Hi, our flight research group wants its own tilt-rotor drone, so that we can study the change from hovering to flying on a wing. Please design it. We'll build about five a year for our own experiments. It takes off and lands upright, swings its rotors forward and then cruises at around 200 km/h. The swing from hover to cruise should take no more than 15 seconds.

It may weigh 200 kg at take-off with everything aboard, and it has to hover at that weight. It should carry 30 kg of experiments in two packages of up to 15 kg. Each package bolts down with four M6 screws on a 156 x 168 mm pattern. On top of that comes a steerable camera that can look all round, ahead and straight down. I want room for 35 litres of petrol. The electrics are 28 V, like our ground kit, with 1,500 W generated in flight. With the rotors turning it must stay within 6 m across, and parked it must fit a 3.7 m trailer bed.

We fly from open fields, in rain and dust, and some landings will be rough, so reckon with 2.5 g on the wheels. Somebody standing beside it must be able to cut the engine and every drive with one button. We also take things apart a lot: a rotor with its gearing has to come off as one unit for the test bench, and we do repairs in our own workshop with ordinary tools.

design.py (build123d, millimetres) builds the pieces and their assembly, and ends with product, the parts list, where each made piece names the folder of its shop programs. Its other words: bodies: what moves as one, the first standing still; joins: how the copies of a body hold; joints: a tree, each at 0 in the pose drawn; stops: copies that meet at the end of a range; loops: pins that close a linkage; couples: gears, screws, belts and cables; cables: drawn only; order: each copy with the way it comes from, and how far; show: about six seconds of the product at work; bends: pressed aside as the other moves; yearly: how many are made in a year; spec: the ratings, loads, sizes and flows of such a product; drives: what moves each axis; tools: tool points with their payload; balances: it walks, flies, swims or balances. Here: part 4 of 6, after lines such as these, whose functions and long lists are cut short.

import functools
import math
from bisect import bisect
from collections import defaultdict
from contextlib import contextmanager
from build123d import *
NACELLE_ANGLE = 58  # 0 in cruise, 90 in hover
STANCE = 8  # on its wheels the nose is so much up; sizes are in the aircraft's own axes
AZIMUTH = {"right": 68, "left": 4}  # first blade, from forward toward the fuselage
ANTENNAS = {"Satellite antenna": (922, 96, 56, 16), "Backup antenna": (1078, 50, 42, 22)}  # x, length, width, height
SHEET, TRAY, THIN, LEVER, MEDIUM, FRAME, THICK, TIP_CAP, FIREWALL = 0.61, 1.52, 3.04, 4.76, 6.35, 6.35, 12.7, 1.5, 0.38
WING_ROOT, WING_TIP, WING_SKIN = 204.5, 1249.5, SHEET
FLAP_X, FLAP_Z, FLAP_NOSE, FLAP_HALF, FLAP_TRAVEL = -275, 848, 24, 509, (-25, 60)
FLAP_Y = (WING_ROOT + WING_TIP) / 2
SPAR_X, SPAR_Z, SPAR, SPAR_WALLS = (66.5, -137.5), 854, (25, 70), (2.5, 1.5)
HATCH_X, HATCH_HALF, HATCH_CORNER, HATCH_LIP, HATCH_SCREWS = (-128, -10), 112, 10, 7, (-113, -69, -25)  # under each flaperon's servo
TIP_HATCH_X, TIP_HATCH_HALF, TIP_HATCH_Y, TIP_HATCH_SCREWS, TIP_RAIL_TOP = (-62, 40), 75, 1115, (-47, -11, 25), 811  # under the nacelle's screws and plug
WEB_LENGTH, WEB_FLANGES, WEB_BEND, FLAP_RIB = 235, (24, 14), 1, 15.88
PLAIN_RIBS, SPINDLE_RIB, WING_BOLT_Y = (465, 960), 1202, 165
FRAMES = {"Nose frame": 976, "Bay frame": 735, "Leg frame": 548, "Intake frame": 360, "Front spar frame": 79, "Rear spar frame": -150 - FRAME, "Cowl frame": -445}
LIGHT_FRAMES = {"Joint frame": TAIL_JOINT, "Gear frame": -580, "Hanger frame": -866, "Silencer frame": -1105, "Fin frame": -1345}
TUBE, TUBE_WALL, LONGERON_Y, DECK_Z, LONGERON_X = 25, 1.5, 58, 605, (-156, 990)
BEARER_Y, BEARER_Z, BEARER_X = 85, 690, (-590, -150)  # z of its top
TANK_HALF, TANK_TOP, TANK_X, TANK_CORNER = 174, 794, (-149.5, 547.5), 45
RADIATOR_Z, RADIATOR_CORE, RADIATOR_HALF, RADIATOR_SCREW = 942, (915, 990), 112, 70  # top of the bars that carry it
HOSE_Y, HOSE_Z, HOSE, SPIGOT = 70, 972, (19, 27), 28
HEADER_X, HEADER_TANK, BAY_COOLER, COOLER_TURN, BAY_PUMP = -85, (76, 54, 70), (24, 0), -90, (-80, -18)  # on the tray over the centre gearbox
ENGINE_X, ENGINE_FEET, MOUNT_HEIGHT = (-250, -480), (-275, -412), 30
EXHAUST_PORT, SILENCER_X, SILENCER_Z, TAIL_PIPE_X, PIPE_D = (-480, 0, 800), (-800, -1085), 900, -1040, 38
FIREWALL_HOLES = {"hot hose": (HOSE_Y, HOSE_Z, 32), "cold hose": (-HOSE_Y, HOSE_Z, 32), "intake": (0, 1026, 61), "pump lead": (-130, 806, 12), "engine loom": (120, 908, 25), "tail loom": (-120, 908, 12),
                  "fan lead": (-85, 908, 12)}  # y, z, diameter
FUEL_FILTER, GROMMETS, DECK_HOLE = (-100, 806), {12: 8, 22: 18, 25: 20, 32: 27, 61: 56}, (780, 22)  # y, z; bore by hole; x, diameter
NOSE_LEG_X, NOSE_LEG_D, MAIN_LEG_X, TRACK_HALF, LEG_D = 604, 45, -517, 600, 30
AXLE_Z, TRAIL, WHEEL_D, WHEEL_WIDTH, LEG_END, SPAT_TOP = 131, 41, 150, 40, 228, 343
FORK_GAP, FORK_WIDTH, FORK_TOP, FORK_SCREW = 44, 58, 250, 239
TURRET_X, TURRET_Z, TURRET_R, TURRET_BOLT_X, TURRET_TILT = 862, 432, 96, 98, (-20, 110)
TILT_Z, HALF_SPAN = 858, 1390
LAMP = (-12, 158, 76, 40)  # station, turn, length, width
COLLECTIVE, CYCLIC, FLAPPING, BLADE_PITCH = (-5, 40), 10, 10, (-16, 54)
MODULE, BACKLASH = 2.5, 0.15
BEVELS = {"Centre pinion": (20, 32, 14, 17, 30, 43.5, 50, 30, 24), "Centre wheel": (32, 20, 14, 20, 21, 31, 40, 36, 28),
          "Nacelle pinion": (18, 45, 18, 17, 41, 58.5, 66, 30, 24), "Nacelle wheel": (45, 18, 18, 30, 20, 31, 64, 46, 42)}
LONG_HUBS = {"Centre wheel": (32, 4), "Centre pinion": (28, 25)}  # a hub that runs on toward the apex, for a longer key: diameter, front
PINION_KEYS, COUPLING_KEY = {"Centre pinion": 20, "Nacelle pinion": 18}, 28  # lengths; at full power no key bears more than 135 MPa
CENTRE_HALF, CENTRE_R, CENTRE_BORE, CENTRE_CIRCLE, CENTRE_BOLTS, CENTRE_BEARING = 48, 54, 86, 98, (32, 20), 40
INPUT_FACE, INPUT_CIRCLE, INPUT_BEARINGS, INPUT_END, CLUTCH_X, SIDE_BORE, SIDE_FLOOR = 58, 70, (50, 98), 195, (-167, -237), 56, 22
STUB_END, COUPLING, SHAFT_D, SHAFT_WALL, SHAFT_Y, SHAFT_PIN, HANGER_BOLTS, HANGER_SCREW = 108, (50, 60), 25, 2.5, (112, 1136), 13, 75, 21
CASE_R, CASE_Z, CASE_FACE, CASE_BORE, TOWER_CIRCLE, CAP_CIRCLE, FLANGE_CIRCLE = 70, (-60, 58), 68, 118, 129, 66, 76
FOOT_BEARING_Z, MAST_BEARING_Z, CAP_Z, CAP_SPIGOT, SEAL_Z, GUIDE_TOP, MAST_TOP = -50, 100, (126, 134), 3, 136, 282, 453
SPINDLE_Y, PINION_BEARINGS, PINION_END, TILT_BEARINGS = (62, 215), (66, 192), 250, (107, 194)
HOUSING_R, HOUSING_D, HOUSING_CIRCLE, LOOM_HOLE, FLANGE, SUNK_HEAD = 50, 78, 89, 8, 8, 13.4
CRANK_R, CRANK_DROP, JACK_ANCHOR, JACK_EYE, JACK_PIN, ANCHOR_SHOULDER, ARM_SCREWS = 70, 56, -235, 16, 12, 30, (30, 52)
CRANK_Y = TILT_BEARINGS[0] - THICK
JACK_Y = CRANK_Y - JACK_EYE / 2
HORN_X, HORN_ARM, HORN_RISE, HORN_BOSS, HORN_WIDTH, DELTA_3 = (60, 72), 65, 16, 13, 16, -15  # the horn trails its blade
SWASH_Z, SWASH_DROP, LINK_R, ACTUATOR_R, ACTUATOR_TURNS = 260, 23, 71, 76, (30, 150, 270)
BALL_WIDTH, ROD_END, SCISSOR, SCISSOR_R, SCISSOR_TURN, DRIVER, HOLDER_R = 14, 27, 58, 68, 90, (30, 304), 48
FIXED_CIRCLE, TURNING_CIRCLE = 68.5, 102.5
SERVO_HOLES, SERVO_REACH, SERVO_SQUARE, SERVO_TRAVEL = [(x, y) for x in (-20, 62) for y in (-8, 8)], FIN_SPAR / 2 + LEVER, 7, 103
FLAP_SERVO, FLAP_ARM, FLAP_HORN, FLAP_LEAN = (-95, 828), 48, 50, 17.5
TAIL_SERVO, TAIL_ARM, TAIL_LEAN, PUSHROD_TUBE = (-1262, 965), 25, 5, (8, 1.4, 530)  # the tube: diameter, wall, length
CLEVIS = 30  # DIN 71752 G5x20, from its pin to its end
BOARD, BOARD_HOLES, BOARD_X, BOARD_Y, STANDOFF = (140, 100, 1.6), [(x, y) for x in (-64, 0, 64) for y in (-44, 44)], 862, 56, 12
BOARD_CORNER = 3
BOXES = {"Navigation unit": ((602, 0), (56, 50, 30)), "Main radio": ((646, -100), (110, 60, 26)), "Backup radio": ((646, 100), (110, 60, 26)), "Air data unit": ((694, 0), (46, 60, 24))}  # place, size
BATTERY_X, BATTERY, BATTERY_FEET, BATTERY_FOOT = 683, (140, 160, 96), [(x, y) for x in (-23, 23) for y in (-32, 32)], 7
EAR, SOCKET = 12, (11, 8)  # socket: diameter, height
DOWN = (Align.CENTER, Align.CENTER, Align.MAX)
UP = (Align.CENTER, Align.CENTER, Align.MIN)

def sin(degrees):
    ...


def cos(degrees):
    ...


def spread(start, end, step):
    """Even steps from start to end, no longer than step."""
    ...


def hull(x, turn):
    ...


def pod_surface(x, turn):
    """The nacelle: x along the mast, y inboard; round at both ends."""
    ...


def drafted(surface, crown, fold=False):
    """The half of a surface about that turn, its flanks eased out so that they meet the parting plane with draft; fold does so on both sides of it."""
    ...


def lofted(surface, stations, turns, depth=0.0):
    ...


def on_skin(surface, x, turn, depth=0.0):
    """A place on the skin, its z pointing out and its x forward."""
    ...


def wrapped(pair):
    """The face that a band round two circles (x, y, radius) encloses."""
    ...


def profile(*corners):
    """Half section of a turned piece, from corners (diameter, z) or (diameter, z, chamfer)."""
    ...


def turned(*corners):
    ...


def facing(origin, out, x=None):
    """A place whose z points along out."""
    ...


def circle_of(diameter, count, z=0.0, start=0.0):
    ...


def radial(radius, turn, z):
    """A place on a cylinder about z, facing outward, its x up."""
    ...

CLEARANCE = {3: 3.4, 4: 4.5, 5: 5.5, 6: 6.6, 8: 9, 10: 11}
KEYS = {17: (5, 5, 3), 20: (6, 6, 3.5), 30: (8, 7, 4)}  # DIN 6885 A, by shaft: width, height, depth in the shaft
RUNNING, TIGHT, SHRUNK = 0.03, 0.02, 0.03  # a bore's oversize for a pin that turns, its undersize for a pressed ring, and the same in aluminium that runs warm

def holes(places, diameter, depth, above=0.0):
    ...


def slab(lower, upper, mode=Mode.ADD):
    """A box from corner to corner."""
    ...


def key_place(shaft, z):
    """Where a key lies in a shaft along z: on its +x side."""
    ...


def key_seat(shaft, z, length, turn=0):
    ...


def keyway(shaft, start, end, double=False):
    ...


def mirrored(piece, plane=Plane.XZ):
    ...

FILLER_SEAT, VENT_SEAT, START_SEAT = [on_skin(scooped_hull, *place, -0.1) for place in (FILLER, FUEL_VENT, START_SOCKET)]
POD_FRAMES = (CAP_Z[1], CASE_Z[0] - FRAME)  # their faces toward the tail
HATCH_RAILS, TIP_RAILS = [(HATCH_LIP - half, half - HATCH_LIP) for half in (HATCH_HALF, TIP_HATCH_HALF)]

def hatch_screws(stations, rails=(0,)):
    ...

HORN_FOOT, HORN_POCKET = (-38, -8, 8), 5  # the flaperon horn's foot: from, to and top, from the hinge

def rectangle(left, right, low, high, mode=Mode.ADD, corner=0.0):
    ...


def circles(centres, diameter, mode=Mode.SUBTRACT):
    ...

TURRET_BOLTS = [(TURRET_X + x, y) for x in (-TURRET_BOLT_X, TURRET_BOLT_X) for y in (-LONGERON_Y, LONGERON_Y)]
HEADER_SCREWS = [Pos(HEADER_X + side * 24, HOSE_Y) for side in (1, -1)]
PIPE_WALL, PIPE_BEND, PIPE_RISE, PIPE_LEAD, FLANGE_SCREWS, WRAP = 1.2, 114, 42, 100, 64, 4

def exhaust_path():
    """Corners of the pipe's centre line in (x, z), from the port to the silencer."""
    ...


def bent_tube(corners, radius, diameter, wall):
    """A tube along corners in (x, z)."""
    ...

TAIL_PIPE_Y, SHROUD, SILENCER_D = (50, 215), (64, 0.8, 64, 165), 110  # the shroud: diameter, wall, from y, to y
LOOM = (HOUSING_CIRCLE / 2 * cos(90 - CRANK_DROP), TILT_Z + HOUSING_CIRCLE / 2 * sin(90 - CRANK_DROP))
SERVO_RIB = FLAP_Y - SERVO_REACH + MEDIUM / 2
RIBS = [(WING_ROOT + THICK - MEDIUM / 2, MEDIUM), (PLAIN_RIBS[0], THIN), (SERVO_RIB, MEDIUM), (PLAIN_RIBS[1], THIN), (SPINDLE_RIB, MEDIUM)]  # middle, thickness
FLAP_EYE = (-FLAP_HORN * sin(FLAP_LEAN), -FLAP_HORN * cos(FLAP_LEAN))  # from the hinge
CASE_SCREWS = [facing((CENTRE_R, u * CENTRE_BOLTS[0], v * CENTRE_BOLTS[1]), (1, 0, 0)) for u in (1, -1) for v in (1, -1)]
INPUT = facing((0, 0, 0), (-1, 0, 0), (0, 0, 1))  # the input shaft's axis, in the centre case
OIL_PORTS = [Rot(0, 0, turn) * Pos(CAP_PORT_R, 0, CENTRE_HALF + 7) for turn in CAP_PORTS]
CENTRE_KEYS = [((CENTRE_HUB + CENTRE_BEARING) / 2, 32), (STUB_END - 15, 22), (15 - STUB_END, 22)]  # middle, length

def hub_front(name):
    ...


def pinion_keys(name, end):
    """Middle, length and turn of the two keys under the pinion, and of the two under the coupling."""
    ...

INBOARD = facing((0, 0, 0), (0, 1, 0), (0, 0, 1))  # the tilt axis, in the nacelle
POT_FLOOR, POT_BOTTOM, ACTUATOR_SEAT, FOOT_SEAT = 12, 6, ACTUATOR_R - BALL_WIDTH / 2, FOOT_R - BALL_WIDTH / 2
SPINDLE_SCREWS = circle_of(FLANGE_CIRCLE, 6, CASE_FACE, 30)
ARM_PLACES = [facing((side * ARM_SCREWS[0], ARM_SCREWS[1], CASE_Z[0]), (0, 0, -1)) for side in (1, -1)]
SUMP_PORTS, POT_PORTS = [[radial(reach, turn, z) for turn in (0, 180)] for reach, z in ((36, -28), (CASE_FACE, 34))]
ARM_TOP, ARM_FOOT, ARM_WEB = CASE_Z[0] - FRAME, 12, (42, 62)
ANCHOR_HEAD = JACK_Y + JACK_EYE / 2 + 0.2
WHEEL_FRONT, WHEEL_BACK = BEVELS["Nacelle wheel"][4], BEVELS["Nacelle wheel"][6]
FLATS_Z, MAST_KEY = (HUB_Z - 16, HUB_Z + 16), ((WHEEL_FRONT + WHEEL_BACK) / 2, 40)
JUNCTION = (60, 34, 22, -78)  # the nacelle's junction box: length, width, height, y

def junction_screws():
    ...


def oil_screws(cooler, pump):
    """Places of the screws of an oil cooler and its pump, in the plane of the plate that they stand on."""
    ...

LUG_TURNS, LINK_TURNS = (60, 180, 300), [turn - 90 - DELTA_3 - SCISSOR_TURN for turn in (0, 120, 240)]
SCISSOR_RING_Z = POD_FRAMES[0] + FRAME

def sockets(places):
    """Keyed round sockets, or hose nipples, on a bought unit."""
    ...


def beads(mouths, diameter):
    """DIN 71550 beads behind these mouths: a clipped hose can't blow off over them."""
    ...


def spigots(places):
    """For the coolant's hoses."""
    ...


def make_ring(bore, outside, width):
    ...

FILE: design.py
def make_bevel_gear(name):
    """Its teeth are spherical involutes; the apex is the origin, and a gap and the keyway lie on +x."""
    # The teeth are spiral and ground, and their mesh is set by shims; drawn straight
    teeth, mate, face, bore, front, web, back, hub, land = BEVELS[name]
    cone, reach = math.atan2(teeth, mate), MODULE * math.hypot(teeth, mate) / 2
    base, tip, root = math.asin(math.sin(cone) * cos(20)), cone + math.atan(MODULE / reach), cone - math.atan(1.25 * MODULE / reach)

    def involute(angle):
        angle = max(angle, base)
        return math.acos(math.cos(angle) / math.cos(base)) / math.sin(base) - math.acos(math.tan(base) / math.tan(angle))

    def flank(distance, side):
        points = []
        for angle in spread(root, tip + 0.004, (tip - root) / 6):
            turn = side * ((math.pi / 2 + BACKLASH / MODULE / 2) / teeth + involute(angle) - involute(cone))
            ray = Vector(math.sin(angle) * math.cos(turn), math.sin(angle) * math.sin(turn), math.cos(angle))
            points.append(ray * (distance / ray.dot(Vector(math.sin(cone), 0, math.cos(cone)))))
        return Edge.make_spline(points)

    def gap(distance):
        left, right = flank(distance, 1), flank(distance, -1)
        out = (left @ 1 + right @ 1) / 2 + Vector(math.cos(cone), 0, -math.sin(cone))
        return Wire([left, Edge.make_line(left @ 1, out), Edge.make_line(out, right @ 1), right, Edge.make_line(right @ 0, left @ 0)])

    def corner(distance, z=None):
        z = z or distance * math.cos(tip) / math.cos(tip - cone)
        return 2 * (distance - z * math.cos(cone)) / math.sin(cone), z

    with BuildPart() as gear:
        revolve(profile((bore, front), corner(reach - face, front), corner(reach - face), corner(reach), corner(reach, web), (hub, web), (hub, back - 1), (land, back - 1), (land, back), (bore, back)))
        cutter = Solid.make_loft([gap(reach - face - 2), gap(reach + 2)], ruled=True)
        add([place * cutter for place in circle_of(0, teeth)], mode=Mode.SUBTRACT)
        if name in LONG_HUBS:
            diameter, nose = LONG_HUBS[name]
            revolve(profile((bore, nose), (diameter, nose, 1), (diameter, front), (bore, front)))
        keyway(bore, 0, back, teeth < mate)
    return gear.part


COUPLING_SCREW = 12


def make_coupling(bore):
    """From its keyed end to the end that takes the tube."""
    outside, length = COUPLING
    with BuildPart() as part:
        revolve(profile((bore, 0, 0.5), (40, 0, 1), (40, 22), (outside, 22), (outside, 27), (44, 27), (44, 33), (outside, 33), (outside, 38), (40, 38), (40, length, 1), (SHAFT_D + 0.1, length, 0.5), (SHAFT_D + 0.1, 34), (14, 34), (14, 32), (bore, 32)))
        keyway(bore, 0, 32, bore == 17)
        holes([radial(20, 90, 34 + SHAFT_PIN)], 6, 40)
        holes([radial(20, 0, COUPLING_SCREW)], 5, 12)
    return part.part


def make_hanger_housing():
    with BuildPart() as part:
        with BuildSketch():
            for side in (1, -1):
                add(wrapped([(0, 0, 28), (side * HANGER_BOLTS / 2, 0, 9)]))
            circles([(side * HANGER_BOLTS / 2, 0) for side in (1, -1)], CLEARANCE[6])
        extrude(amount=10)
        Cylinder(28, 16, align=UP)
        holes([Pos(0, 0, 16)], 32.4, 16)
    return part.part


def make_clutch():
    """z runs aft from its output hub."""
    length = CLUTCH_X[0] - CLUTCH_X[1]
    with BuildPart() as part:
        revolve(profile((17, 0, 0.5), (40, 0, 1), (40, 20), (120, 20, 4), (120, 58, 1), (104, 58), (104, 64, 2), (40, 64), (40, length, 1), (20, length, 0.5), (20, 36), (0, 36), (0, 30), (17, 30)))
        keyway(17, 0, 30, True)
        keyway(20, 36, length)
        holes([radial(20, 0, COUPLING_SCREW)], 5, 12)
    return part.part


ENGINE_FOOT_Z = BEARER_Z + MOUNT_HEIGHT
INTAKE_X, INTAKE_Z, COOLANT_X = -330, 995, -335
ENGINE_SOCKET, GENERATOR_SOCKET = [facing((-275, side * 74, TILT_Z), (0, side, 0)) for side in (1, -1)]

ENGINE_FUEL, STARTER_SOCKET = facing((-344, -85, 900), (0, -1, 0)), facing((-410, 88, 892), (0, 0, -1))
ENGINE_KEY = 17 + 38 - CLUTCH_X[0]


def engine_flange_screws():
    x, y, z = EXHAUST_PORT
    return [facing((x, y + side * FLANGE_SCREWS / 2, z), (-1, 0, 0)) for side in (1, -1)]


def make_engine():
    front, rear = ENGINE_X
    with BuildPart() as engine:
        with Locations(facing((front, 0, TILT_Z), (1, 0, 0))):
            Cylinder(74, 50, align=DOWN)  # generator
        for start, end, wide, high in ((-300, -316, 100, 116), (-316, -372, 94, 110), (-372, -388, 100, 116)):  # end plates and rotor housing
            with BuildSketch(Plane.YZ.offset(start)):
                with Locations((0, TILT_Z)):
                    Ellipse(wide, high)
            extrude(amount=end - start)
        with BuildSketch(Plane.YZ.offset(rear)):  # pumps and exhaust manifold
            add(wrapped([(0, TILT_Z + 10, 66), (0, EXHAUST_PORT[2], 50)]))
        extrude(amount=-388 - rear)
        with Locations(facing((-388, 78, TILT_Z + 60), (1, 0, 0))):
            Cylinder(30, 44, align=DOWN)  # starter
        for x in ENGINE_FEET:
            slab((x - 20, -BEARER_Y - 20, ENGINE_FOOT_Z), (x + 20, BEARER_Y + 20, ENGINE_FOOT_Z + 10))
            slab((x - 8, -45, ENGINE_FOOT_Z), (x + 8, 45, TILT_Z))
            holes([Pos(x, side * BEARER_Y, ENGINE_FOOT_Z + 10) for side in (1, -1)], CLEARANCE[8], 10)
        with Locations((INTAKE_X, 0, INTAKE_Z)):
            Cylinder(25, 50, align=DOWN)  # throttle body
        for y in (HOSE_Y, -HOSE_Y):
            slab((COOLANT_X - 24, y - 12, TILT_Z + 50), (COOLANT_X, y + 12, HOSE_Z + 12))
            spigots([facing((COOLANT_X, y, HOSE_Z), (1, 0, 0))])
        holes([Pos(INTAKE_X, 0, INTAKE_Z)], 40, 30)
        holes([facing(EXHAUST_PORT, (-1, 0, 0))], PIPE_D - 2 * PIPE_WALL, 40)
        holes(engine_flange_screws(), 6, 16)
        holes([facing((front, 0, TILT_Z), (1, 0, 0))], 20.1, 40)
        holes([facing((front - 30, 0, TILT_Z), (1, 0, 0))], 30.1, 10)
        sockets([ENGINE_SOCKET, GENERATOR_SOCKET, ENGINE_FUEL, STARTER_SOCKET])
    return engine.part


def make_engine_shaft():
    """z runs aft from the cross shaft."""
    start, end = 38 - CLUTCH_X[0], 40 - ENGINE_X[0]
    with BuildPart() as shaft:
        revolve(profile((0, start), (20, start, 1), (20, end - 10), (30, end - 10), (30, end), (0, end)))
        key_seat(20, ENGINE_KEY, COUPLING_KEY)
    return shaft.part


def make_engine_mount():
    return turned((0, 10), (8, 10), (8, 0), (40, 0), (40, 2), (34, 8), (34, MOUNT_HEIGHT - 8), (40, MOUNT_HEIGHT - 2), (40, MOUNT_HEIGHT), (8, MOUNT_HEIGHT), (8, MOUNT_HEIGHT - 12), (0, MOUNT_HEIGHT - 12))


INTAKE_SPIGOT, INTAKE_HOSE = 72, 140


def make_air_filter():
    """A closed can, whose spigot points forward to the hose through the firewall."""
    mouth = facing((INTAKE_SPIGOT, 0, FIREWALL_HOLES["intake"][1] - INTAKE_Z), (1, 0, 0))
    with BuildPart() as can:
        revolve(profile((50, -16), (60, -16), (60, 0), (92, 0, 3), (92, 70), (72, 123, 4), (0, 123), (0, 110), (40, 110), (40, 0), (50, 0)))
        with Locations(mouth):
            Cylinder(25, INTAKE_SPIGOT - 35, align=DOWN)
        beads([mouth], 50)
        holes([mouth], 44, INTAKE_SPIGOT)
    return can.part


def make_hose_clip(hose):
    worm = facing((hose / 2 + 4.2, 6, 4.5), (0, 1, 0))
    with BuildPart() as clip:
        add(make_ring(hose, hose + 1.2, 9))
        with BuildSketch(Plane(worm)):  # the worm's housing
            Circle(4)
        extrude(amount=-12)
        holes([worm], 6.5, 11)
    return clip.part


HEADER_THREADS = [Pos(-HEADER_X, -HOSE_Y) * place * Rot(180, 0, 0) for place in HEADER_SCREWS]


def make_header_tank():
    """Its origin lies on the tray; the hot hose runs through it."""
    length, width, height = HEADER_TANK
    with BuildPart() as tank:
        slab((-length / 2, -width / 2, 0), (length / 2, width / 2, height))
        slab((2 - length / 2, 2 - width / 2, 11), (length / 2 - 2, width / 2 - 2, height - 2), Mode.SUBTRACT)
        with Locations((0, 0, height)):
            Cylinder(20, 12, align=UP)  # pressure cap
        spigots([facing((side * length / 2, 0, HOSE_Z - RADIATOR_Z - TRAY), (side, 0, 0)) for side in (1, -1)])
        holes(HEADER_THREADS, 4, 9)
    return tank.part


def top_sockets(height, columns, rows=1):
    return [Pos(15 * (k - (columns - 1) / 2), 15 * (row - (rows - 1) / 2), height) for row in range(rows) for k in range(columns)]


BOX_SOCKETS = {name: [facing((size[0] / 2, y, size[2] - 8), (1, 0, 0)) for y in ((-16, 23, 10) if name == "Air data unit" else (-16, 16))] for name, (_, size) in BOXES.items()}
JUNCTION_SOCKETS, BATTERY_SOCKET = top_sockets(JUNCTION[2], 4, 2), facing((-20, BATTERY[1] / 2, 80), (0, 1, 0))
BATTERY_THREADS = [facing((x, y, 0), (0, 0, -1)) for x, y in BATTERY_FEET]
CONTROLLER = (2 * BEARER_Y - EAR, 64, 36)
CONTROLLER_SOCKETS = [Pos(x, y, CONTROLLER[2]) for x in (68, -68, -46) for y in (-16, 16)]


def make_eared_box(length, width, height, plugs, screw_size):
    """A closed unit on a base plate, with screw holes beyond both ends."""
    with BuildPart() as box:
        with BuildSketch():
            RectangleRounded(length + 2 * EAR, width, 4)
            circles([(side * (length + EAR) / 2, 0) for side in (1, -1)], CLEARANCE[screw_size])
        extrude(amount=3)
        with BuildSketch():
            RectangleRounded(length, width, 4)
        extrude(amount=height)
        sockets(plugs)
    return box.part


def make_battery():
    with BuildPart() as battery:
        with BuildSketch(Plane.XY.offset(BATTERY_FOOT)):
            RectangleRounded(*BATTERY[:2], 4)
        extrude(amount=BATTERY[2])
        with Locations(*BATTERY_FEET):
            Cylinder(7, BATTERY_FOOT, align=UP)
        holes(BATTERY_THREADS, 5, 9)
        sockets([BATTERY_SOCKET])
    return battery.part


def make_engine_controller():
    return make_eared_box(*CONTROLLER, CONTROLLER_SOCKETS, 5)


FILLER_NECK, PUMP = (36, 62), (-70, -100)
RISER = (FILLER_SEAT * Pos(0, 0, -90)).position
TANK_VENT = Pos(RISER.X, RISER.Y, RISER.Z + 32)


def make_fuel_tank():
    with BuildPart() as tank:
        for wall, mode in ((0, Mode.ADD), (2.5, Mode.SUBTRACT)):
            with BuildSketch(Plane.YZ.offset(TANK_X[0] + wall)):
                rectangle(wall - TANK_HALF, TANK_HALF - wall, DECK_Z + wall, TANK_TOP - wall, corner=TANK_CORNER - wall)
            extrude(amount=TANK_X[1] - TANK_X[0] - 2 * wall, mode=mode)
            with Locations(TANK_VENT * Pos(0, 0, -wall)):
                Cylinder(26 - wall, TANK_VENT.position.Z - TANK_TOP + 4 - wall, align=DOWN, mode=mode)
            with Locations(FILLER_SEAT * Pos(0, 0, 16 - FILLER_NECK[1])):  # the filler's neck is a push fit in its seal
                Cylinder(FILLER_NECK[0] / 2 + 2.55 - wall, 40, align=DOWN, mode=mode)
        sockets([TANK_VENT])
        with Locations((*PUMP, TANK_TOP - 1)):
            Cylinder(30, 1.2, align=UP)
    return tank.part


def make_fuel_filler():
    neck, length = FILLER_NECK
    return turned((neck - 3, -length), (neck, -length, 0.5), (neck, 0), (54, 0), (54, 2.5, 1), (44, 2.5), (44, 6, 1), (0, 6), (0, 0), (neck - 3, 0))


def make_vent_outlet():
    return turned((4, -22), (7, -22), (7, 0), (28, 0), (28, 2, 1), (10, 2), (8, 14), (4, 14))


def make_start_socket():
    return turned((0, -36), (24, -36), (24, 0), (38, 0), (38, 3, 1), (18, 3), (18, -20), (0, -20))


RADIATOR_X = (FRAMES["Front spar frame"] + FRAME, FRAMES["Intake frame"])
FAN_X, FAN_R, FAN_DEPTH, FAN_SCREWS = sum(RADIATOR_X) / 2, 108, 56, 200
FAN_SOCKET = radial(FAN_R, 150, 18)


def radiator_screws():
    return [facing((x, side * RADIATOR_SCREW, RADIATOR_Z - 8), (way, 0, 0)) for x, way in zip(RADIATOR_X, (-1, 1)) for side in (1, -1)]


def fan_screws():
    return [facing((FAN_X + u * FAN_SCREWS / 2, v * FAN_SCREWS / 2, RADIATOR_CORE[0]), (0, 0, -1)) for u in (1, -1) for v in (1, -1)]


def make_radiator():
    (aft, fore), (low, high) = RADIATOR_X, RADIATOR_CORE
    with BuildPart() as part:
        slab((aft, -RADIATOR_HALF, low), (fore, RADIATOR_HALF, high))
        with BuildSketch(Plane.XY.offset(low)):
            with Locations((FAN_X, 0)):
                with GridLocations(1, 12, 1, 16):
                    Rectangle(fore - aft - 30, 9)
        extrude(amount=high - low, mode=Mode.SUBTRACT)
        holes(radiator_screws(), 5, 11.5)
        holes(fan_screws(), 4, 10)
        spigots([facing((aft, y, HOSE_Z), (-1, 0, 0)) for y in (HOSE_Y, -HOSE_Y)])
    return part.part


def make_radiator_fan():
    """Hangs under the radiator and blows up through it."""
    with BuildPart() as fan:
        with BuildSketch():
            RectangleRounded(FAN_SCREWS + 16, FAN_SCREWS + 16, 8)
            with GridLocations(FAN_SCREWS, FAN_SCREWS, 2, 2):
                Circle(CLEARANCE[4] / 2, mode=Mode.SUBTRACT)
        extrude(amount=4)
        Cylinder(FAN_R, FAN_DEPTH - 8, align=UP)
        Cylinder(FAN_R - 3, FAN_DEPTH, align=UP, mode=Mode.SUBTRACT)
        Cylinder(40, FAN_DEPTH, align=UP)
        with Locations(*[place * Rot(35, 0, 0) for place in circle_of(FAN_R + 35, 7, 24)]):
            Box(FAN_R - 38, 34, 2)
        sockets([FAN_SOCKET])
    return fan.part


INSULATOR = 4
SILENCER_END = LIGHT_FRAMES["Silencer frame"] + THIN + INSULATOR


def make_silencer():
    """z runs aft from its inlet, x to the left."""
    length, end = SILENCER_X[0] - SILENCER_X[1], SILENCER_X[0] - SILENCER_END
    with BuildPart() as part:
        revolve(profile((PIPE_D + 0.2, 0), (50, 0), (50, 20), (SILENCER_D, 45), (SILENCER_D, length, 8), (22, length), (22, end), (8, end), (8, end - 16), (0, end - 16), (0, length - 3), (104, length - 3, 8), (104, 47), (PIPE_D + 0.2, 23)))
        outlet = radial(TAIL_PIPE_Y[0] + 14, 0, SILENCER_X[0] - TAIL_PIPE_X)
        with Locations(outlet):
            Cylinder(23, 18, align=DOWN)
            Cylinder(SHROUD[0] / 2 + 1, 1.5, align=DOWN)
        holes([outlet], PIPE_D + 0.2, 14)
        holes([outlet], PIPE_D - 3, 24)
    return part.part


BELLOWS = 58


def make_exhaust_bellows():
    """Pushed and clipped on the pipe and on the silencer's inlet, so that their sliding joint is gas-tight; z runs aft from that inlet."""
    folds = [(62 if k % 2 else 50, -40 + 4 * k) for k in range(10)]
    return turned((PIPE_D, -BELLOWS), (PIPE_D + 5, -BELLOWS), (PIPE_D + 5, -42), *folds, (56, -1), (56, 18), (50, 18), (50, -1), *((d - 3, z) for d, z in reversed(folds)), (PIPE_D, -41))


def make_header_wrap():
    (x, z), *knees, _ = exhaust_path()
    return bent_tube([(x - 20, z), *knees, (SILENCER_X[0] + BELLOWS + 3, SILENCER_Z)], PIPE_BEND, PIPE_D + 2 * WRAP, WRAP)


TAIL_WRAP = (TAIL_PIPE_Y[0] + 20, TAIL_PIPE_Y[1] - 3)


def make_tail_pipe_wrap():
    return make_ring(PIPE_D, PIPE_D + 2 * WRAP, TAIL_WRAP[1] - TAIL_WRAP[0])


JACK_SHUT = 181  # between its eyes, in hover


JACK_SOCKET = facing((16, -40, 0), (-1, 0, 0))


def jack_eye():
    return make_ring(JACK_PIN + RUNNING, 24, JACK_EYE - 0.1).moved(Pos(0, 0, 0.05 - JACK_EYE / 2))


def make_tilt_jack():
    """Its x runs from the anchor to the crank, its z along the pins."""
    along = facing((0, 0, 0), (1, 0, 0))
    with BuildPart() as jack:
        add(jack_eye())
        add(along * turned((0, 9), (12, 9), (12, 16), (0, 16)))
        add(along * turned((0, 16), (36, 16), (36, JACK_SHUT - 24, 3), (14.05, JACK_SHUT - 24), (14.05, 34), (0, 34)))
        with BuildSketch(Plane.YZ.offset(16)):  # gear case
            add(wrapped([(0, 0, 18), (-40, 0, 18)]))
        extrude(amount=16)
        with Locations(facing((32, -40, 0), (1, 0, 0))):
            Cylinder(17.5, 100, align=UP)  # motor and brake
        sockets([JACK_SOCKET])
    return jack.part


def make_jack_rod():
    with BuildPart() as rod:
        add(jack_eye())
        add(facing((0, 0, 0), (1, 0, 0)) * turned((0, 36 - JACK_SHUT), (14, 36 - JACK_SHUT), (14, -9), (0, -9)))
    return rod.part


def spherical(radius, bore, width):
    with BuildPart() as ball:
        Sphere(radius)
        Cylinder(radius + 1, width, mode=Mode.INTERSECT)
        Cylinder(bore / 2, 2 * radius, mode=Mode.SUBTRACT)
    return ball.part


def race(radius, outside, width):
    with BuildPart() as ring:
        Cylinder(outside / 2, width)
        Sphere(radius + 0.02, mode=Mode.SUBTRACT)
    return ring.part


def make_swash_ball():
    return spherical(26.5, 40, 28)


def make_swash_race():
    return race(26.5, 62, 22)


def make_link_bearing():
    return race(5.55, 14, 6)


def make_joint_ball():
    """The wide ball of a rod end or a link's bearing."""
    with BuildPart() as ball:
        Sphere(5.55)
        Cylinder(3.5, BALL_WIDTH)
        Cylinder(2.5, BALL_WIDTH, mode=Mode.SUBTRACT)
    return ball.part


def make_rod_end():
    """ISO 12240-4, M5; its shank runs along x."""
    with BuildPart() as eye:
        add(race(5.55, 18, 6))
        add(facing((0, 0, 0), (1, 0, 0)) * turned((0, 7), (5.6, 7), (5.6, 10), (9, 14), (9, ROD_END), (5, ROD_END), (5, ROD_END - 12), (0, ROD_END - 12)))
    return eye.part


ACTUATOR_BODY, ACTUATOR_SOCKET = 111, facing((24, 0, ROD_END + 1), (0, 0, -1))


def make_swash_actuator():
    """z runs up from its lower eye's centre; its motor stands beside the screw, toward x."""
    top = ROD_END + ACTUATOR_BODY
    with BuildPart() as case:
        revolve(profile((0, ROD_END - 10), (5, ROD_END - 10, 0.6), (5, ROD_END), (25, ROD_END, 1), (25, top, 2), (8.05, top), (8.05, ROD_END + 2), (0, ROD_END + 2)))
        with BuildSketch(Plane.XY.offset(ROD_END + 1)):
            add(wrapped([(0, 0, 12), (22, 0, 10.5)]))
        extrude(amount=4.5)
        with Locations((22, 0, ROD_END + 1)):
            Cylinder(10.5, 66, align=UP)
        sockets([ACTUATOR_SOCKET])
    return case.part


def make_actuator_rod():
    """z runs up to its upper eye's centre."""
    return turned((0, -ROD_END - ACTUATOR_BODY + 3), (8, -ROD_END - ACTUATOR_BODY + 3), (8, -ROD_END), (5, -ROD_END), (5, 10 - ROD_END, 0.6), (0, 10 - ROD_END))


SERVO_SOCKET = facing((50, 0, -54), (0, 0, -1))


def make_servo():
    with BuildPart() as case:
        with BuildSketch():
            rectangle(-27, 75, -14, 14, corner=3)
        extrude(amount=-54)
        Cylinder(9, 8, align=UP)
        holes([Pos(0, 0, 8)], 12.05, 14)
        holes([Pos(x, y) for x, y in SERVO_HOLES], 4, 9)
        sockets([SERVO_SOCKET])
    return case.part


def make_servo_shaft():
    seat = SERVO_REACH - LEVER / 2
    with BuildPart() as shaft:
        revolve(profile((0, -6), (12, -6), (12, seat), (0, seat)))
        slab((-SERVO_SQUARE / 2, -SERVO_SQUARE / 2, seat), (SERVO_SQUARE / 2, SERVO_SQUARE / 2, seat + LEVER - 0.3))
        holes([Pos(0, 0, seat + LEVER)], 4, 11)
    return shaft.part


def make_clevis():
    """DIN 71752 G5x20; its shank runs along x."""
    with BuildPart() as fork:
        with BuildSketch():
            add(wrapped([(0, 0, 5), (10, 0, 5)]))
            rectangle(10, 23, -5, 5)
            circles([(0, 0)], 5)
        extrude(amount=5, both=True)
        slab((-6, -6, -2.5), (20, 6, 2.5), Mode.SUBTRACT)
        with Locations(facing((CLEVIS, 0, 0), (1, 0, 0))):
            Cylinder(4.5, CLEVIS - 23, align=DOWN)
            Cylinder(2.5, CLEVIS - 20, align=DOWN, mode=Mode.SUBTRACT)
    return fork.part


def make_spring_bolt():
    """The clevis's pin, with the leaf that clips round its shank."""
    with BuildPart() as bolt:
        revolve(profile((0, -6), (4.97, -6, 0.5), (4.97, 5), (0, 5)))
        slab((-4, -3.5, 5), (CLEVIS - 1, 3.5, 5.5))
        with BuildSketch(Plane.YZ.offset(CLEVIS - 6)):
            Circle(5.1)
            Circle(4.5, mode=Mode.SUBTRACT)
            rectangle(-6, 6, -6, -2, Mode.SUBTRACT)
        extrude(amount=5)
    return bolt.part


LOOM_PLUG = (1055, 1105)  # from y, to y


def make_loom_plug():
    """Both halves, on a foot for the front spar; it lies along y."""
    length = LOOM_PLUG[1] - LOOM_PLUG[0]
    with BuildPart() as plug:
        Cylinder(8, length, rotation=(90, 0, 0))
        slab((0, -12, -5), (SPAR_X[0] - SPAR[0] / 2 - LOOM[0], 12, 5))
    return plug.part


def make_wheel():
    half = WHEEL_WIDTH / 2
    with BuildPart() as wheel:
        with BuildSketch(Plane.XZ):
            with BuildLine():
                ThreePointArc((WHEEL_D / 2 - half, -half), (WHEEL_D / 2, 0), (WHEEL_D / 2 - half, half))
                Polyline((WHEEL_D / 2 - half, half), (42, half - 2), (38, 6), (18, 6), (15, half), (6.05, half), (6.05, -half), (15, -half), (18, -6), (38, -6), (42, 2 - half), (WHEEL_D / 2 - half, -half))
            make_face()
        revolve(axis=Axis.Z)
    return wheel.part


def make_wheel_sleeve():
    half, hub = FORK_GAP / 2, WHEEL_WIDTH / 2 + 0.1
    return turned((8.1, -half), (16, -half), (16, -hub), (12, -hub), (12, hub), (16, hub), (16, half), (8.1, half))


TURRET_TOP, TURRET_JOINT, BALL_HALF = DECK_Z - TUBE - TURRET_Z, 110, 55  # from the middle of the ball
TURRET_EAR = 6
TURRET_SOCKET = Pos(FRAMES["Bay frame"] + 45 - TURRET_X, 0, TURRET_TOP)


def make_turret_base():
    with BuildPart() as base:
        revolve(profile((60.1, TURRET_JOINT), (2 * TURRET_R - 6, TURRET_JOINT), (2 * TURRET_R - 6, TURRET_TOP, 2), (0, TURRET_TOP), (0, TURRET_JOINT + 20), (60.1, TURRET_JOINT + 20)))
        with BuildSketch(Plane.XY.offset(TURRET_TOP)):
            for x, y in TURRET_BOLTS:
                add(wrapped([(0, 0, 30), (x - TURRET_X, y, 8)]))
                circles([(x - TURRET_X, y)], CLEARANCE[5])
        extrude(amount=-TURRET_EAR)
        sockets([TURRET_SOCKET])
    return base.part


def make_turret_yoke():
    with BuildPart() as yoke:
        with BuildSketch(Plane.XZ):
            with BuildLine():
                RadiusArc((0, -TURRET_R), (TURRET_R, 0), -TURRET_R)
                Polyline((TURRET_R, 0), (TURRET_R, TURRET_JOINT - 0.5), (30, TURRET_JOINT - 0.5), (30, TURRET_JOINT + 20), (0, TURRET_JOINT + 20), (0, -TURRET_R))
            make_face()
        revolve(axis=Axis.Z)
        add(Rot(90, 0, 0) * spherical(TURRET_R + 1, 30, 2 * BALL_HALF + 1), mode=Mode.SUBTRACT)
        slab((-120, -BALL_HALF - 0.5, -120), (120, BALL_HALF + 0.5, 25), Mode.SUBTRACT)
        holes([facing((0, BALL_HALF + 12, 0), (0, 1, 0))], 30.1, 2 * BALL_HALF + 24)
    return yoke.part


def make_turret_ball():
    """Stowed, with its windows aft; z is its tilt axis."""
    with BuildPart() as ball:
        add(spherical(TURRET_R, 20, 2 * BALL_HALF))
        Cylinder(15, 2 * BALL_HALF + 24)
        for z, diameter in ((-20, 50), (28, 32)):
            holes([facing((-TURRET_R, 0, z), (-1, 0, 0))], diameter, 13)
    return ball.part


def blister(place, length, width, height, skin):
    """A dome that stands on a curved skin."""
    with BuildPart() as dome:
        Sphere(1)
        scale(by=(length / 2, width / 2, height))
    with BuildPart() as part:
        add(place * dome.part)
        add(skin, mode=Mode.SUBTRACT)
    return part.part


def make_antenna(name):
    x, length, width, height = ANTENNAS[name]
    return blister(on_skin(hull, x, 90, 3), length, width, height + 3, lofted(drafted(hull, 0, True), spread(x - length, x + length, 25), spread(30, 150, 3), -0.1))


def make_right_lamp():
    x, turn, length, width = LAMP
    return blister(on_skin(pod_surface, x, turn, 2), length, width, 13, lofted(pod_surface, spread(x - length, x + length, 25), spread(turn - 42, turn + 42, 6), -0.1))


def make_left_lamp():
    return mirrored(make_right_lamp())


def make_tail_lamp():
    with BuildPart() as lamp:
        with BuildSketch(Plane.XZ):
            with BuildLine():
                RadiusArc((15, 2), (0, 17), -15)
                Polyline((0, 17), (0, -8), (9.5, -8), (9.5, 0), (15, 0), (15, 2))
            make_face()
        revolve(axis=Axis.Z)
    return lamp.part


def make_stop_switch():
    return turned((0, -30), (14, -30), (14, -16), (16, -16), (16, 0), (22, 0), (22, 4), (12, 4), (12, 8), (28, 8), (28, 14, 3), (0, 14))


MASTER_TERMINALS = [facing((side * 12, 0, -30), (side, 0, 0)) for side in (-1, 1)]


def make_master_switch():
    with BuildPart() as switch:
        revolve(profile((0, 0), (12, 0), (12, 12), (8, 12), (8, 16), (11, 16), (11, 21, 1), (0, 21)))
        slab((-12, -18, -45), (12, 18, 0))
        sockets(MASTER_TERMINALS)
    return switch.part


def board():
    with BuildPart() as part:
        with BuildSketch():
            RectangleRounded(*BOARD[:2], BOARD_CORNER)
            circles(BOARD_HOLES, 3.2)
        extrude(amount=BOARD[2])
    return part.part


def make_flight_computer():
    return board()


def make_power_board():
    return board()


# ---------------------------------------------------------------- layout
# Each copy is fitted once, in the order of assembly, with the way it comes from and what it is joined to.

PLACES, BODIES, JOINS, JOINTS, LOOPS, COUPLES, ORDER = defaultdict(list), defaultdict(list, airframe=[]), [], [], [], [], []
BENCH = [ORDER]  # the list of steps that is being written
X, Y, Z = Vector(1, 0, 0), Vector(0, 1, 0), Vector(0, 0, 1)

# Pieces that serve on both sides but are not symmetric about their own XZ plane: the axis that turns over
TURNED_OVER = {"x": ("Centre cap", "Nacelle case", "Jack arm", "Front cowl frame", "Rear cowl frame", "Nacelle baffle", "Oil cooler"),
               "z": ("Tilt jack", "Elevator")}
NOSE_AXLE = Pos(NOSE_LEG_X - TRAIL, 0, AXLE_Z)
ON_WHEELS = NOSE_AXLE * Rot(0, -STANCE, 0) * NOSE_AXLE.inverse()  # from the aircraft's axes to the floor's


def listed(vector):
    return [round(v, 6) + 0.0 for v in vector]


def axis_of(place):
    return Plane(place).z_dir


class Station:
    """A frame of reference on a body. Everything is laid out for the right side, and mirrored for the left."""

    def __init__(self, place=Location(), side="", body="airframe"):
        self.place, self.side, self.body = place, side, body

    def at(self, place=Location(), body=None):
        return Station(self.place * place, self.side, body or self.body)

    def name(self, text):
        return f"{self.side} {text}".strip()

    def reflect(self, vector):
        return Vector(vector.X, -vector.Y if self.side == "left" else vector.Y, vector.Z)

    def point(self, *point):
        return self.reflect((ON_WHEELS * self.place * Pos(*point)).position)

    def way(self, vector):
        return (self.point(vector) - self.point(0, 0, 0)).normalized()

    def local(self, other, *point):
        """A point of another station, in this one's coordinates."""
        return (self.place.inverse() * other.place * Pos(*point)).position

    def copy(self, name, place=Location(), body=None):
        plane = Plane(ON_WHEELS * self.place * place)
        x, z = [self.reflect(v) * (-1 if self.side == "left" and name in TURNED_OVER[key] else 1) for key, v in (("x", plane.x_dir), ("z", plane.z_dir))]
        PLACES[name].append(facing(self.reflect(plane.origin), z, x))
        BODIES[body or self.body].append(f"{name}-{len(PLACES[name])}")
        return BODIES[body or self.body][-1]

    def put(self, copies, way, travel):
        """A step; travel is a length along the way, or a list of straight moves."""
        moves = {"path": [listed(self.way(Vector(move)) * Vector(move).length) for move in travel]} if isinstance(travel, list) else {"from": listed(self.way(way)), "travel": travel}
        BENCH[-1].append({"put": copies, **moves})

    def fit(self, name, place=Location(), way=None, travel=60, body=None, **joins):
        """One copy, which comes along its own z unless a way is given; joins name the copies that it is fixed to."""
        copy = self.copy(name, place, body)
        self.put([copy], way or axis_of(place), travel)
        for kind, others in joins.items():
            join(kind, copy, *([others] if isinstance(others, str) else others))
        return copy

    def screws(self, name, places, body=None, travel=None):
        """Fasteners, each along its own z; those that come from one side share a step."""
        ways, copies = defaultdict(list), []
        for place in places:
            copies.append(self.copy(name, place, body))
            ways[tuple(listed(axis_of(place)))].append(copies[-1])
        for way, batch in ways.items():
            self.put(batch, Vector(way), travel or (int(name.split("x")[-1]) + 6 if "x" in name else 12))
        return copies

    def sleeves(self, size, length, places, tube):
        for place in places:
            self.fit(f"Sleeve {size}x{length}", place, travel=length + 5, glue=tube)

    def grommet(self, hole, place, plate):
        self.fit(f"Grommet {GROMMETS[hole]}x{hole}", place, travel=10, glue=plate)

    def wrap(self, name, place, pipe):
        copy = self.copy(name, place)
        BENCH[-1].append({"put": [copy], "in_place": "wound"})
        join("tie", copy, pipe)

    def unit(self, parts, way, travel):
        """The parts (name, place, body) of one bought unit."""
        copies = [self.copy(*part) for part in parts]
        self.put(copies, way, travel)
        return copies

    def bearing(self, size, place, way, inner, outer, travel=60):
        """Both rings; inner and outer are (body, the copy that the ring is pressed on or in)."""
        rings = self.unit([(f"{size} inner ring", place, inner[0]), (f"{size} outer ring", place, outer[0])], way, travel)
        for ring, (_, seat) in zip(rings, (inner, outer)):
            if seat:
                join("press", ring, seat)
        return rings

    @contextmanager
    def group(self, name, way, travel):
        """What is built aside and then put in as one."""
        BENCH.append([])
        yield
        steps = BENCH.pop()
        BENCH[-1].append({"group": self.name(name), "steps": steps})
        self.put(["@" + self.name(name)], way, travel)

    def joint(self, name, kind, moves, at=(0, 0, 0), axis=Z, **more):
        """A joint on this station's body; gives the same frame on the body that moves."""
        sense = -1 if self.side == "left" and kind != "slide" else 1
        JOINTS.append({"name": self.name(name), "type": kind, "on": self.body, "moves": self.name(moves), "at": listed(self.point(at)), "axis": listed(self.way(axis) * sense), **more})
        return self.at(body=self.name(moves))

    def loop(self, other, at, axis=None):
        closure = {"axis": listed(self.way(axis))} if axis else {"type": "ball"}
        LOOPS.append({"between": [self.body, other], "at": listed(self.point(at)), **closure})


def join(kind, copy, *others):
    JOINS.extend([copy, other, kind] for other in others)


def flipped(z):
    return Pos(0, 0, z) * Rot(180, 0, 0)


def meshed(wheel, axis, name):
    """The place of a pinion on that axis, with a tooth in the wheel's gap."""
    teeth, mate = BEVELS[name][:2]
    plane = Plane(wheel)
    turn = math.degrees(math.atan2(axis.dot(plane.y_dir), axis.dot(plane.x_dir)))
    return facing(plane.origin, axis, plane.z_dir) * Rot(0, 0, (turn * mate - 180) % 360 / teeth)


AIRFRAME = Station()
SIDES = {side: Station(side=side) for side in AZIMUTH}
NACELLE_PLACE = Pos(0, -HALF_SPAN, TILT_Z) * Rot(0, 90 - NACELLE_ANGLE, 0)
KEY_WAY = Plane(NACELLE_PLACE * meshed(Rot(0, 0, AZIMUTH["right"]), Y, "Nacelle pinion")).x_dir  # of all keys on the cross shaft
CROSS, OUTBOARD = [facing((0, 0, TILT_Z), way, KEY_WAY) for way in (Y, -Y)]
ENGINE_AXIS = meshed(CROSS, -X, "Centre pinion")
AIRFRAME.joint("engine", "hinge", "engine shaft", (0, 0, TILT_Z), -X)
AIRFRAME.joint("cross shaft", "hinge", "cross shaft", (0, 0, TILT_Z), -Y)


def fit_key(at, shaft, seat, z, length, turn=0):
    width, height, _ = KEYS[shaft]
    return at.fit(f"Key {width}x{height}x{length}", Rot(0, 0, turn) * key_place(shaft, z), travel=20, press=seat)


def fit_pinion(at, housing, name, shaft_name, bearings, end):
    """A pinion's shaft in its housing, which belongs to body housing[0]; at lies on the shaft."""
    (first, second), front = bearings, hub_front(name)
    shaft = at.fit(shaft_name, travel=260)
    at.bearing("NJ203", Pos(0, 0, first), -Z, (at.body, shaft), housing)
    at.bearing("6203", Pos(0, 0, second), Z, (at.body, shaft), housing, 110)
    at.fit("Circlip 17", Pos(0, 0, second + 12), travel=100)
    at.fit("Seal 17x40", Pos(0, 0, second + 15), travel=100, body=housing[0], press=housing[1])
    for key in pinion_keys(name, end):
        fit_key(at, 17, shaft, *key)
    pinion = at.fit(name, way=-Z)
    at.fit("End washer", flipped(front), travel=20)
    at.screws("Cap screw M6x16", [flipped(front - 2)])
    return pinion


def fit_centre_cap(at, shaft=None):
    with at.group("centre cap", Z, 110):
        cap = at.fit("Centre cap")
        inner, _ = at.bearing("6204", Pos(0, 0, CENTRE_BEARING), -Z, ("cross shaft", shaft), ("airframe", cap))
    at.screws("Cap screw M5x16", circle_of(CENTRE_CIRCLE, 6, CENTRE_HALF + 7))
    return cap, inner


def fit_centre_gearbox():
    at, through, drive = AIRFRAME.at(Pos(0, 0, TILT_Z)), Station(CROSS, body="cross shaft"), Station(ENGINE_AXIS, body="engine shaft")
    caps = {side: station.at(facing((0, 0, TILT_Z), -Y, X)) for side, station in SIDES.items()}
    with at.group("centre gearbox", -X, 150):
        at.fit("Centre case")
        with at.group("input cartridge", -X, 60):
            housing = at.fit("Input housing", INPUT)
            pinion = fit_pinion(drive, ("airframe", housing), "Centre pinion", "Input shaft", INPUT_BEARINGS, INPUT_END)
        at.screws("Cap screw M5x18", [INPUT * place for place in circle_of(INPUT_CIRCLE, 4, INPUT_FACE + FLANGE, 45)])
        right, ring = fit_centre_cap(caps["right"])
        with through.group("centre shaft", Z, 170):
            shaft = through.fit("Centre shaft", press=ring)
            fit_key(through, 20, shaft, *CENTRE_KEYS[0])
            wheel = through.fit("Centre wheel", travel=110)
        left, _ = fit_centre_cap(caps["left"], shaft)
        for station, cap in zip(caps.values(), (right, left)):  # last, over a sleeve: until then a tube through each cap backs its inner ring
            station.fit("Seal 20x35", Pos(0, 0, CENTRE_BEARING + 17), press=cap)
        at.screws("Breather", [Pos(0, 0, CENTRE_R)])
        caps["right"].screws("Oil nipple", OIL_PORTS, travel=12)
        caps["left"].screws("Drain plug", [Pos(-port.position.X, port.position.Y, port.position.Z) for port in OIL_PORTS])  # drain and level
    at.screws("Washer M6", [place * Pos(0, 0, SPAR[0]) for place in CASE_SCREWS])
    at.screws("Cap screw M6x35", [place * Pos(0, 0, SPAR[0] + 1.6) for place in CASE_SCREWS])
    teeth, mate = BEVELS["Centre pinion"][:2]
    COUPLES.append({"follows": "cross shaft", "drive": "engine", "ratio": teeth / mate, "between": [wheel, pinion]})
    return shaft


def fit_servo(at, name, turn, arm, middle=0):
    """A servo behind a plate, with its arm; at lies on the servo's face."""
    horn = at.joint(name + " servo", "hinge", name + " arm", range=[middle - SERVO_TRAVEL / 2, middle + SERVO_TRAVEL / 2]).at(Rot(0, 0, turn))
    parts = at.unit([("Servo", Location(), at.body), ("Servo shaft", Rot(0, 0, turn), horn.body)], -Z, 40)
    horn.fit(arm, Pos(0, 0, SERVO_REACH), travel=15)
    horn.fit("Washer M4", Pos(0, 0, SERVO_REACH + LEVER / 2), travel=10)
    horn.screws("Cap screw M4x10", [Pos(0, 0, SERVO_REACH + LEVER / 2 + 0.8)])
    return horn.at(Pos(0, 0, SERVO_REACH)), parts


def pushrod(horn, name, arm, far, far_point):
    """The station of a pushrod, with its x from the servo's arm to the far eye, and its length."""
    start, end = Vector(arm, 0, 0), horn.local(far, far_point)
    rod = horn.joint(name + " pushrod", "hinge", name + " pushrod", start).at(facing(start, Z, end - start))
    rod.loop(far.body, ((end - start).length, 0, 0), Z)
    return rod, (end - start).length


def fit_rod(at, length, reach, grip, stiffened=False):
    """The threaded rod and lock nuts between two ends that each reach so far from their eye."""
    size = round(length - 2 * (reach - grip))
    core = at.fit(f"Threaded rod M5x{size}", facing(((length + size) / 2, 0, 0), X, Z))
    if stiffened:
        at.fit("Pushrod tube", facing(((length - PUSHROD_TUBE[2]) / 2, 0, 0), X, Z), travel=size, glue=core)
    at.fit("Thin nut M5", facing((reach, 0, 0), X, Z), -X, 20)
    at.fit("Thin nut M5", facing((length - reach, 0, 0), -X, Z), X, 20)
    return [(Location(), -X), (Pos(length, 0, 0) * Rot(0, 0, 180), X)]


def fit_clevis_pin(rod, x):
    rod.fit("Spring bolt", Pos(x, 0, 0) * Rot(0, 0, 180 if x else 0), travel=14)


def fit_wing_half(at, spars, centre_shaft):
    """Ribs and drive shaft, threaded on from the tip, and the flaperon, from behind."""
    out = at.at(OUTBOARD, "cross shaft")
    start, end = SHAFT_Y

    def rib(name, y):
        plate = at.fit(name, Pos(0, -y, 0), -Y, WING_TIP - y + 40, glue=spars)
        if thickness := {"Plain rib": THIN, "Servo rib": MEDIUM}.get(name):
            at.grommet(min(GROMMETS), facing((LOOM[0], -y - thickness / 2, LOOM[1]), -Y), plate)
        return plate

    fit_key(out, 20, centre_shaft, *CENTRE_KEYS[1])
    out.fit("Inner coupling", Pos(0, 0, STUB_END - 30))
    out.screws("Set screw M5x8", [Pos(0, 0, STUB_END - 30) * radial(10 - KEYS[20][2] + KEYS[20][1] + 8, 0, COUPLING_SCREW)])
    ribs = [rib("Root rib", RIBS[0][0]), rib("Plain rib", PLAIN_RIBS[0])]
    with at.group("servo rib", -Y, WING_TIP - SERVO_RIB + 100):
        ribs.append(rib("Servo rib", SERVO_RIB))
        servo = at.at(facing((FLAP_SERVO[0], SERVO_REACH - FLAP_Y, FLAP_SERVO[1]), -Y, X))
        horn, drive = fit_servo(servo, "flaperon", -90 - FLAP_LEAN, "Flaperon arm", 21)
        servo.screws("Cap screw M4x14", [Pos(x, y, MEDIUM) for x, y in SERVO_HOLES])
        seat = facing((0, -SERVO_RIB - MEDIUM / 2, TILT_Z), -Y, Z)
        at.unit([("Hanger housing", seat, at.body), ("Hanger ring", seat, "cross shaft")], -Y, 40)
        at.screws("Cap screw M6x16", [seat * Pos(side * HANGER_BOLTS / 2, 0, 10) for side in (1, -1)])
    ribs.append(rib("Plain rib", PLAIN_RIBS[1]))
    tube = out.fit("Wing shaft", Pos(0, 0, start), travel=WING_TIP)
    at.screws("Set screw M4x5", [seat * radial(SHAFT_D / 2 + 5, 0, HANGER_SCREW)], "cross shaft")
    out.fit("Outer coupling", Pos(0, 0, end + 34) * Rot(180, 0, 0), Z, 140, at.name("pinion shaft"))
    for z in (start + SHAFT_PIN, end - SHAFT_PIN):
        out.fit("Dowel 6x40", radial(-20, 90, z), travel=42, press=tube)
    ribs += [rib("Spindle rib", SPINDLE_RIB), rib("End rib", WING_TIP - THICK / 2)]
    at.fit("Loom plug", Pos(LOOM[0], -sum(LOOM_PLUG) / 2, LOOM[1]), glue=spars[0])

    hinge = at.at(Pos(FLAP_X, -FLAP_Y, FLAP_Z))
    flap = hinge.joint("flaperon", "hinge", "flaperon", axis=-Y, range=list(FLAP_TRAVEL))
    with flap.group("flaperon", -X, 150):
        surface = flap.fit("Flaperon")
        cheeks = [flap.fit("Flaperon rib", Pos(way * (FLAP_RIB + HORN_POCKET) / 2), way, FLAP_HALF + 20, glue=surface) for way in (Y, -Y)]
        flap.fit("Flaperon horn", way=-Z, glue=cheeks)
        for way in (Y, -Y):
            block = flap.fit("Flaperon rib", Pos(way * (FLAP_HALF - FLAP_RIB / 2)), way, 30, glue=surface)
            flap.fit("Bush 8x10x15", facing(way * (FLAP_HALF - 15), way), travel=20, glue=block)
    for way, seat in ((Y, ribs[0]), (-Y, ribs[-1])):
        hinge.fit("Dowel 8x28", facing(way * ((WING_TIP - WING_ROOT) / 2 - 28), way), travel=32, press=seat)
    at.fit("Wing tip cap", Pos(0, -WING_TIP - TIP_CAP / 2, 0), -Y, glue=ribs[-1])
    return ribs, horn, flap, drive

def close_wing_half(at, spars, ribs, horn, flap):
    middle, tip = Pos(0, -FLAP_Y, 0), Pos(0, -TIP_HATCH_Y, 0)
    bays = [Pos(0, -(y0 + t0 / 2 + y1 - t1 / 2) / 2, 0) for (y0, t0), (y1, t1) in zip(RIBS, RIBS[1:])]
    front, rear = [[at.fit(name, bay, way, [way * 40, Z * 130], glue=tube) for bay in bays] for name, way, tube in zip(("Front web", "Rear web"), (X, -X), spars)]
    rails = [at.fit("Hatch rail", middle * Pos(0, y, 0), -Z, glue=spars[1]) for y in HATCH_RAILS]
    at.fit("Upper wing skin", middle, Z, 90, glue=ribs + front + rear)
    with at.group("lower wing skin", -Z, 90):
        skin = at.fit(f"{at.side.capitalize()} lower wing skin", middle, glue=ribs + front + rear + rails)
        for y in TIP_RAILS:
            at.fit("Tip rail", tip * Pos(0, y, 0), glue=skin)
    at.fit("Leading edge", middle, X, 110, glue=ribs + front)
    rod, length = pushrod(horn, "flaperon", FLAP_ARM, flap, (FLAP_EYE[0], 0, FLAP_EYE[1]))
    with at.group("flaperon pushrod", -Z, 40):
        for place, way in fit_rod(rod, length, CLEVIS, 8):
            rod.fit("Clevis", place, way, 20)
    for x in (0, length):
        fit_clevis_pin(rod, x)
    for name, seat, screws in (("Wing hatch", middle, hatch_screws(HATCH_SCREWS, HATCH_RAILS)), ("Tip hatch", tip, hatch_screws(TIP_HATCH_SCREWS, TIP_RAILS))):
        at.fit(name, seat, -Z)
        at.screws("Button screw M3x8", [seat * place for place in screws])


def fit_nacelle_gearbox(pod, mast):
    """Case, pinion, mast and the frames for the cowls."""
    pod.fit("Nacelle case")
    drive = pod.at(meshed(Rot(0, 0, AZIMUTH[pod.side]), Y, "Nacelle pinion")).joint("pinion", "hinge", "pinion shaft", axis=-Z)
    drive.loop("cross shaft", (0, SHAFT_D / 2 + 4, HALF_SPAN - SHAFT_Y[1] + SHAFT_PIN), Y)  # the pin through coupling and wing shaft
    with pod.group("pinion cartridge", Y, 60):
        spindle = pod.fit("Tilt spindle", INBOARD)
        pinion = fit_pinion(drive, (pod.body, spindle), "Nacelle pinion", "Pinion shaft", PINION_BEARINGS, PINION_END)
    pod.screws("Countersunk screw M6x20", [INBOARD * place * Pos(0, 0, FLANGE) for place in SPINDLE_SCREWS])
    with pod.group("mast", Z, 130):
        tube = mast.fit("Mast")
        mast.fit("Core plug", Pos(0, 0, FOOT_BEARING_Z), -Z, 10, press=tube)  # keeps the oil out of the mast's bore
        fit_key(mast, 30, tube, *MAST_KEY)
        wheel = mast.fit("Nacelle wheel", way=-Z, travel=110)
        mast.fit("Shaft nut M30", flipped(WHEEL_FRONT), travel=90)
        pod.bearing("6005", Pos(0, 0, FOOT_BEARING_Z), -Z, (mast.body, tube), (pod.body, None))  # the floating bearing: its outer ring slides into the case
        tower = pod.fit("Mast tower", travel=430)
        for k in range(2):
            pod.bearing("7006", Pos(0, 0, MAST_BEARING_Z + 13 * k), Z, (mast.body, tube), (pod.body, tower), 370)
        mast.fit("Shaft nut M30", Pos(0, 0, CAP_Z[0]), travel=350)
    pod.screws("Cap screw M5x16", circle_of(TOWER_CIRCLE, 6, CASE_Z[1] + FLANGE))
    with pod.group("mast cap", Z, 350):
        cap = pod.fit("Mast cap")
        pod.fit("Seal 28x40", Pos(0, 0, SEAL_Z), -Z, 30, press=cap)
    pod.fit("Front cowl frame", travel=340)
    pod.fit("Scissor ring", Pos(0, 0, SCISSOR_RING_Z) * Rot(0, 0, SCISSOR_TURN), travel=330)
    pod.screws("Cap screw M4x35", circle_of(CAP_CIRCLE, 6, SCISSOR_RING_Z + THICK))
    pod.screws("Oil nipple", [SUMP_PORTS[0], POT_PORTS[0]], travel=12)
    pod.screws("Drain plug", SUMP_PORTS[1:])
    pod.screws("Breather", POT_PORTS[1:])
    pod.fit("Rear cowl frame", way=-Z)
    pod.fit("Jack arm", way=-Z)
    pod.screws("Cap screw M8x30", [place * Pos(0, 0, FRAME + ARM_FOOT) for place in ARM_PLACES])
    box = pod.fit("Junction box", facing((0, JUNCTION[3], POD_FRAMES[1]), -Z, Y))
    pod.screws("Cap screw M4x10", [facing((x, y, POD_FRAMES[1] - 3), -Z) for x, y in junction_screws()])
    teeth, mate = BEVELS["Nacelle pinion"][:2]
    COUPLES.append({"follows": pod.name("rotor"), "drive": pod.name("pinion"), "ratio": teeth / mate, "between": [wheel, pinion]})
    return tube, spindle, box


def fit_tilt(pod, spindle):
    """The housing that the wing holds, its crank, and the jack between crank and nacelle."""
    fixed = pod.at(INBOARD * Rot(0, 0, CRANK_DROP + NACELLE_ANGLE), "airframe")
    anchor, pin = Vector(0, JACK_Y, JACK_ANCHOR), pod.local(fixed, CRANK_R, 0, JACK_Y)
    length = (pin - anchor).length
    reach = [math.hypot(CRANK_R * sin(CRANK_DROP + angle), CRANK_R * cos(CRANK_DROP + angle) - JACK_ANCHOR) - length for angle in (90, 0)]
    jack = pod.joint("jack pivot", "hinge", "jack", anchor, Y).at(facing(anchor, Y, pin - anchor))
    rod = jack.joint("jack stroke", "slide", "jack rod", axis=X, range=[round(v, 2) for v in reach]).at(Pos(length, 0, 0))
    rod.loop("airframe", (0, 0, 0), Z)
    parts = [jack.copy("Tilt jack"), rod.copy("Jack rod")]
    pod.put(parts, Y, [(0, 11, 0), (-15, 0, -70), (0, 100, 0)])
    pod.screws(f"Shoulder screw {JACK_PIN}x{ANCHOR_SHOULDER}", [facing((0, ANCHOR_HEAD, JACK_ANCHOR), Y)], travel=55)
    with fixed.group("crank", Z, 180):
        crank = fixed.fit("Tilt crank", Pos(0, 0, CRANK_Y))
        fixed.fit("Crank pin", Pos(CRANK_R, 0, CRANK_Y), travel=40, press=crank)
    fixed.fit("Circlip 12", Pos(CRANK_R, 0, CRANK_Y - JACK_EYE - 1.15), -Z, 6)
    with fixed.group("spindle housing", Z, 170):
        housing = fixed.fit("Spindle housing")
        for z, way in zip(TILT_BEARINGS, (-Z, Z)):
            fixed.bearing("61811", Pos(0, 0, z), way, (pod.body, spindle), ("airframe", housing), 30)
    pod.fit("Shaft nut M55", INBOARD * Pos(0, 0, TILT_BEARINGS[1] + 9))
    drive(pod.name("tilt"), parts, 300, 330, 7, brake=True)
    return fixed, jack


def fit_oil_plate(at, name, cooler, pump, turn=0):
    """A plate whose top lies at z = 0, with an oil cooler and its pump."""
    at.fit(name)
    at.fit("Oil cooler", Pos(*cooler) * Rot(0, 0, turn))
    at.fit("Oil pump", Pos(*pump))
    at.screws("Button screw M4x8", [place * flipped(-TRAY) for place in oil_screws(cooler, pump)])


def fit_swashplate(pod, mast):
    centre = Pos(0, 0, SWASH_Z)
    slider = pod.at(centre).joint("collective", "slide", "swash ball", range=[round(HORN_ARM * (sin(HORN_RISE - pitch) - sin(HORN_RISE)), 1) for pitch in reversed(COLLECTIVE)])
    fixed = slider.joint("cyclic", "ball", "fixed swash ring", range=[-CYCLIC, CYCLIC]).at(Rot(0, 0, SCISSOR_TURN))
    turning = fixed.joint("swash bearing", "hinge", "turning swash ring").at(Rot(0, 0, AZIMUTH[pod.side]))
    with pod.group("swashplate", Z, 260):
        ring = fixed.fit("Fixed swash ring")
        _, outer = fixed.unit([("Swash ball", Location(), slider.body), ("Swash race", Location(), fixed.body)], Z, 40)
        join("press", outer, ring)
        with turning.group("turning swash ring", Z, 40):
            seat = turning.fit(f"{pod.side.capitalize()} swash ring")
            turning.bearing("61815", Pos(0, 0, -5), Z, (fixed.body, ring), (turning.body, seat), 30)
            turning.fit("Bearing retainer", Pos(0, 0, 5))
            turning.screws("Cap screw M3x10", circle_of(TURNING_CIRCLE, 6, 5 + THIN, 30))
        fixed.fit("Ball retainer")
        fixed.screws("Cap screw M3x10", circle_of(FIXED_CIRCLE, 6, 14))
    fixed.screws("Cap screw M5x25", [radial(ACTUATOR_SEAT + BALL_WIDTH, turn, -SWASH_DROP) for turn in LUG_TURNS])
    return fixed, turning


def eye_place(at, centre, toward, screw):
    """A rod end at that centre, its shank toward a point, and its ring as square to the screw as it can be."""
    along = (toward - centre).normalized()
    return facing(centre, screw - along * screw.dot(along), along)


def fit_rod_end(at, centre, toward, screw, holder):
    """A rod end that is screwed on along its shank; its ball belongs to the body that holds it."""
    at.unit([("Rod end", eye_place(at, centre, toward, screw), at.body), ("Rod end ball", facing(centre, screw), holder)], centre - toward, 16)
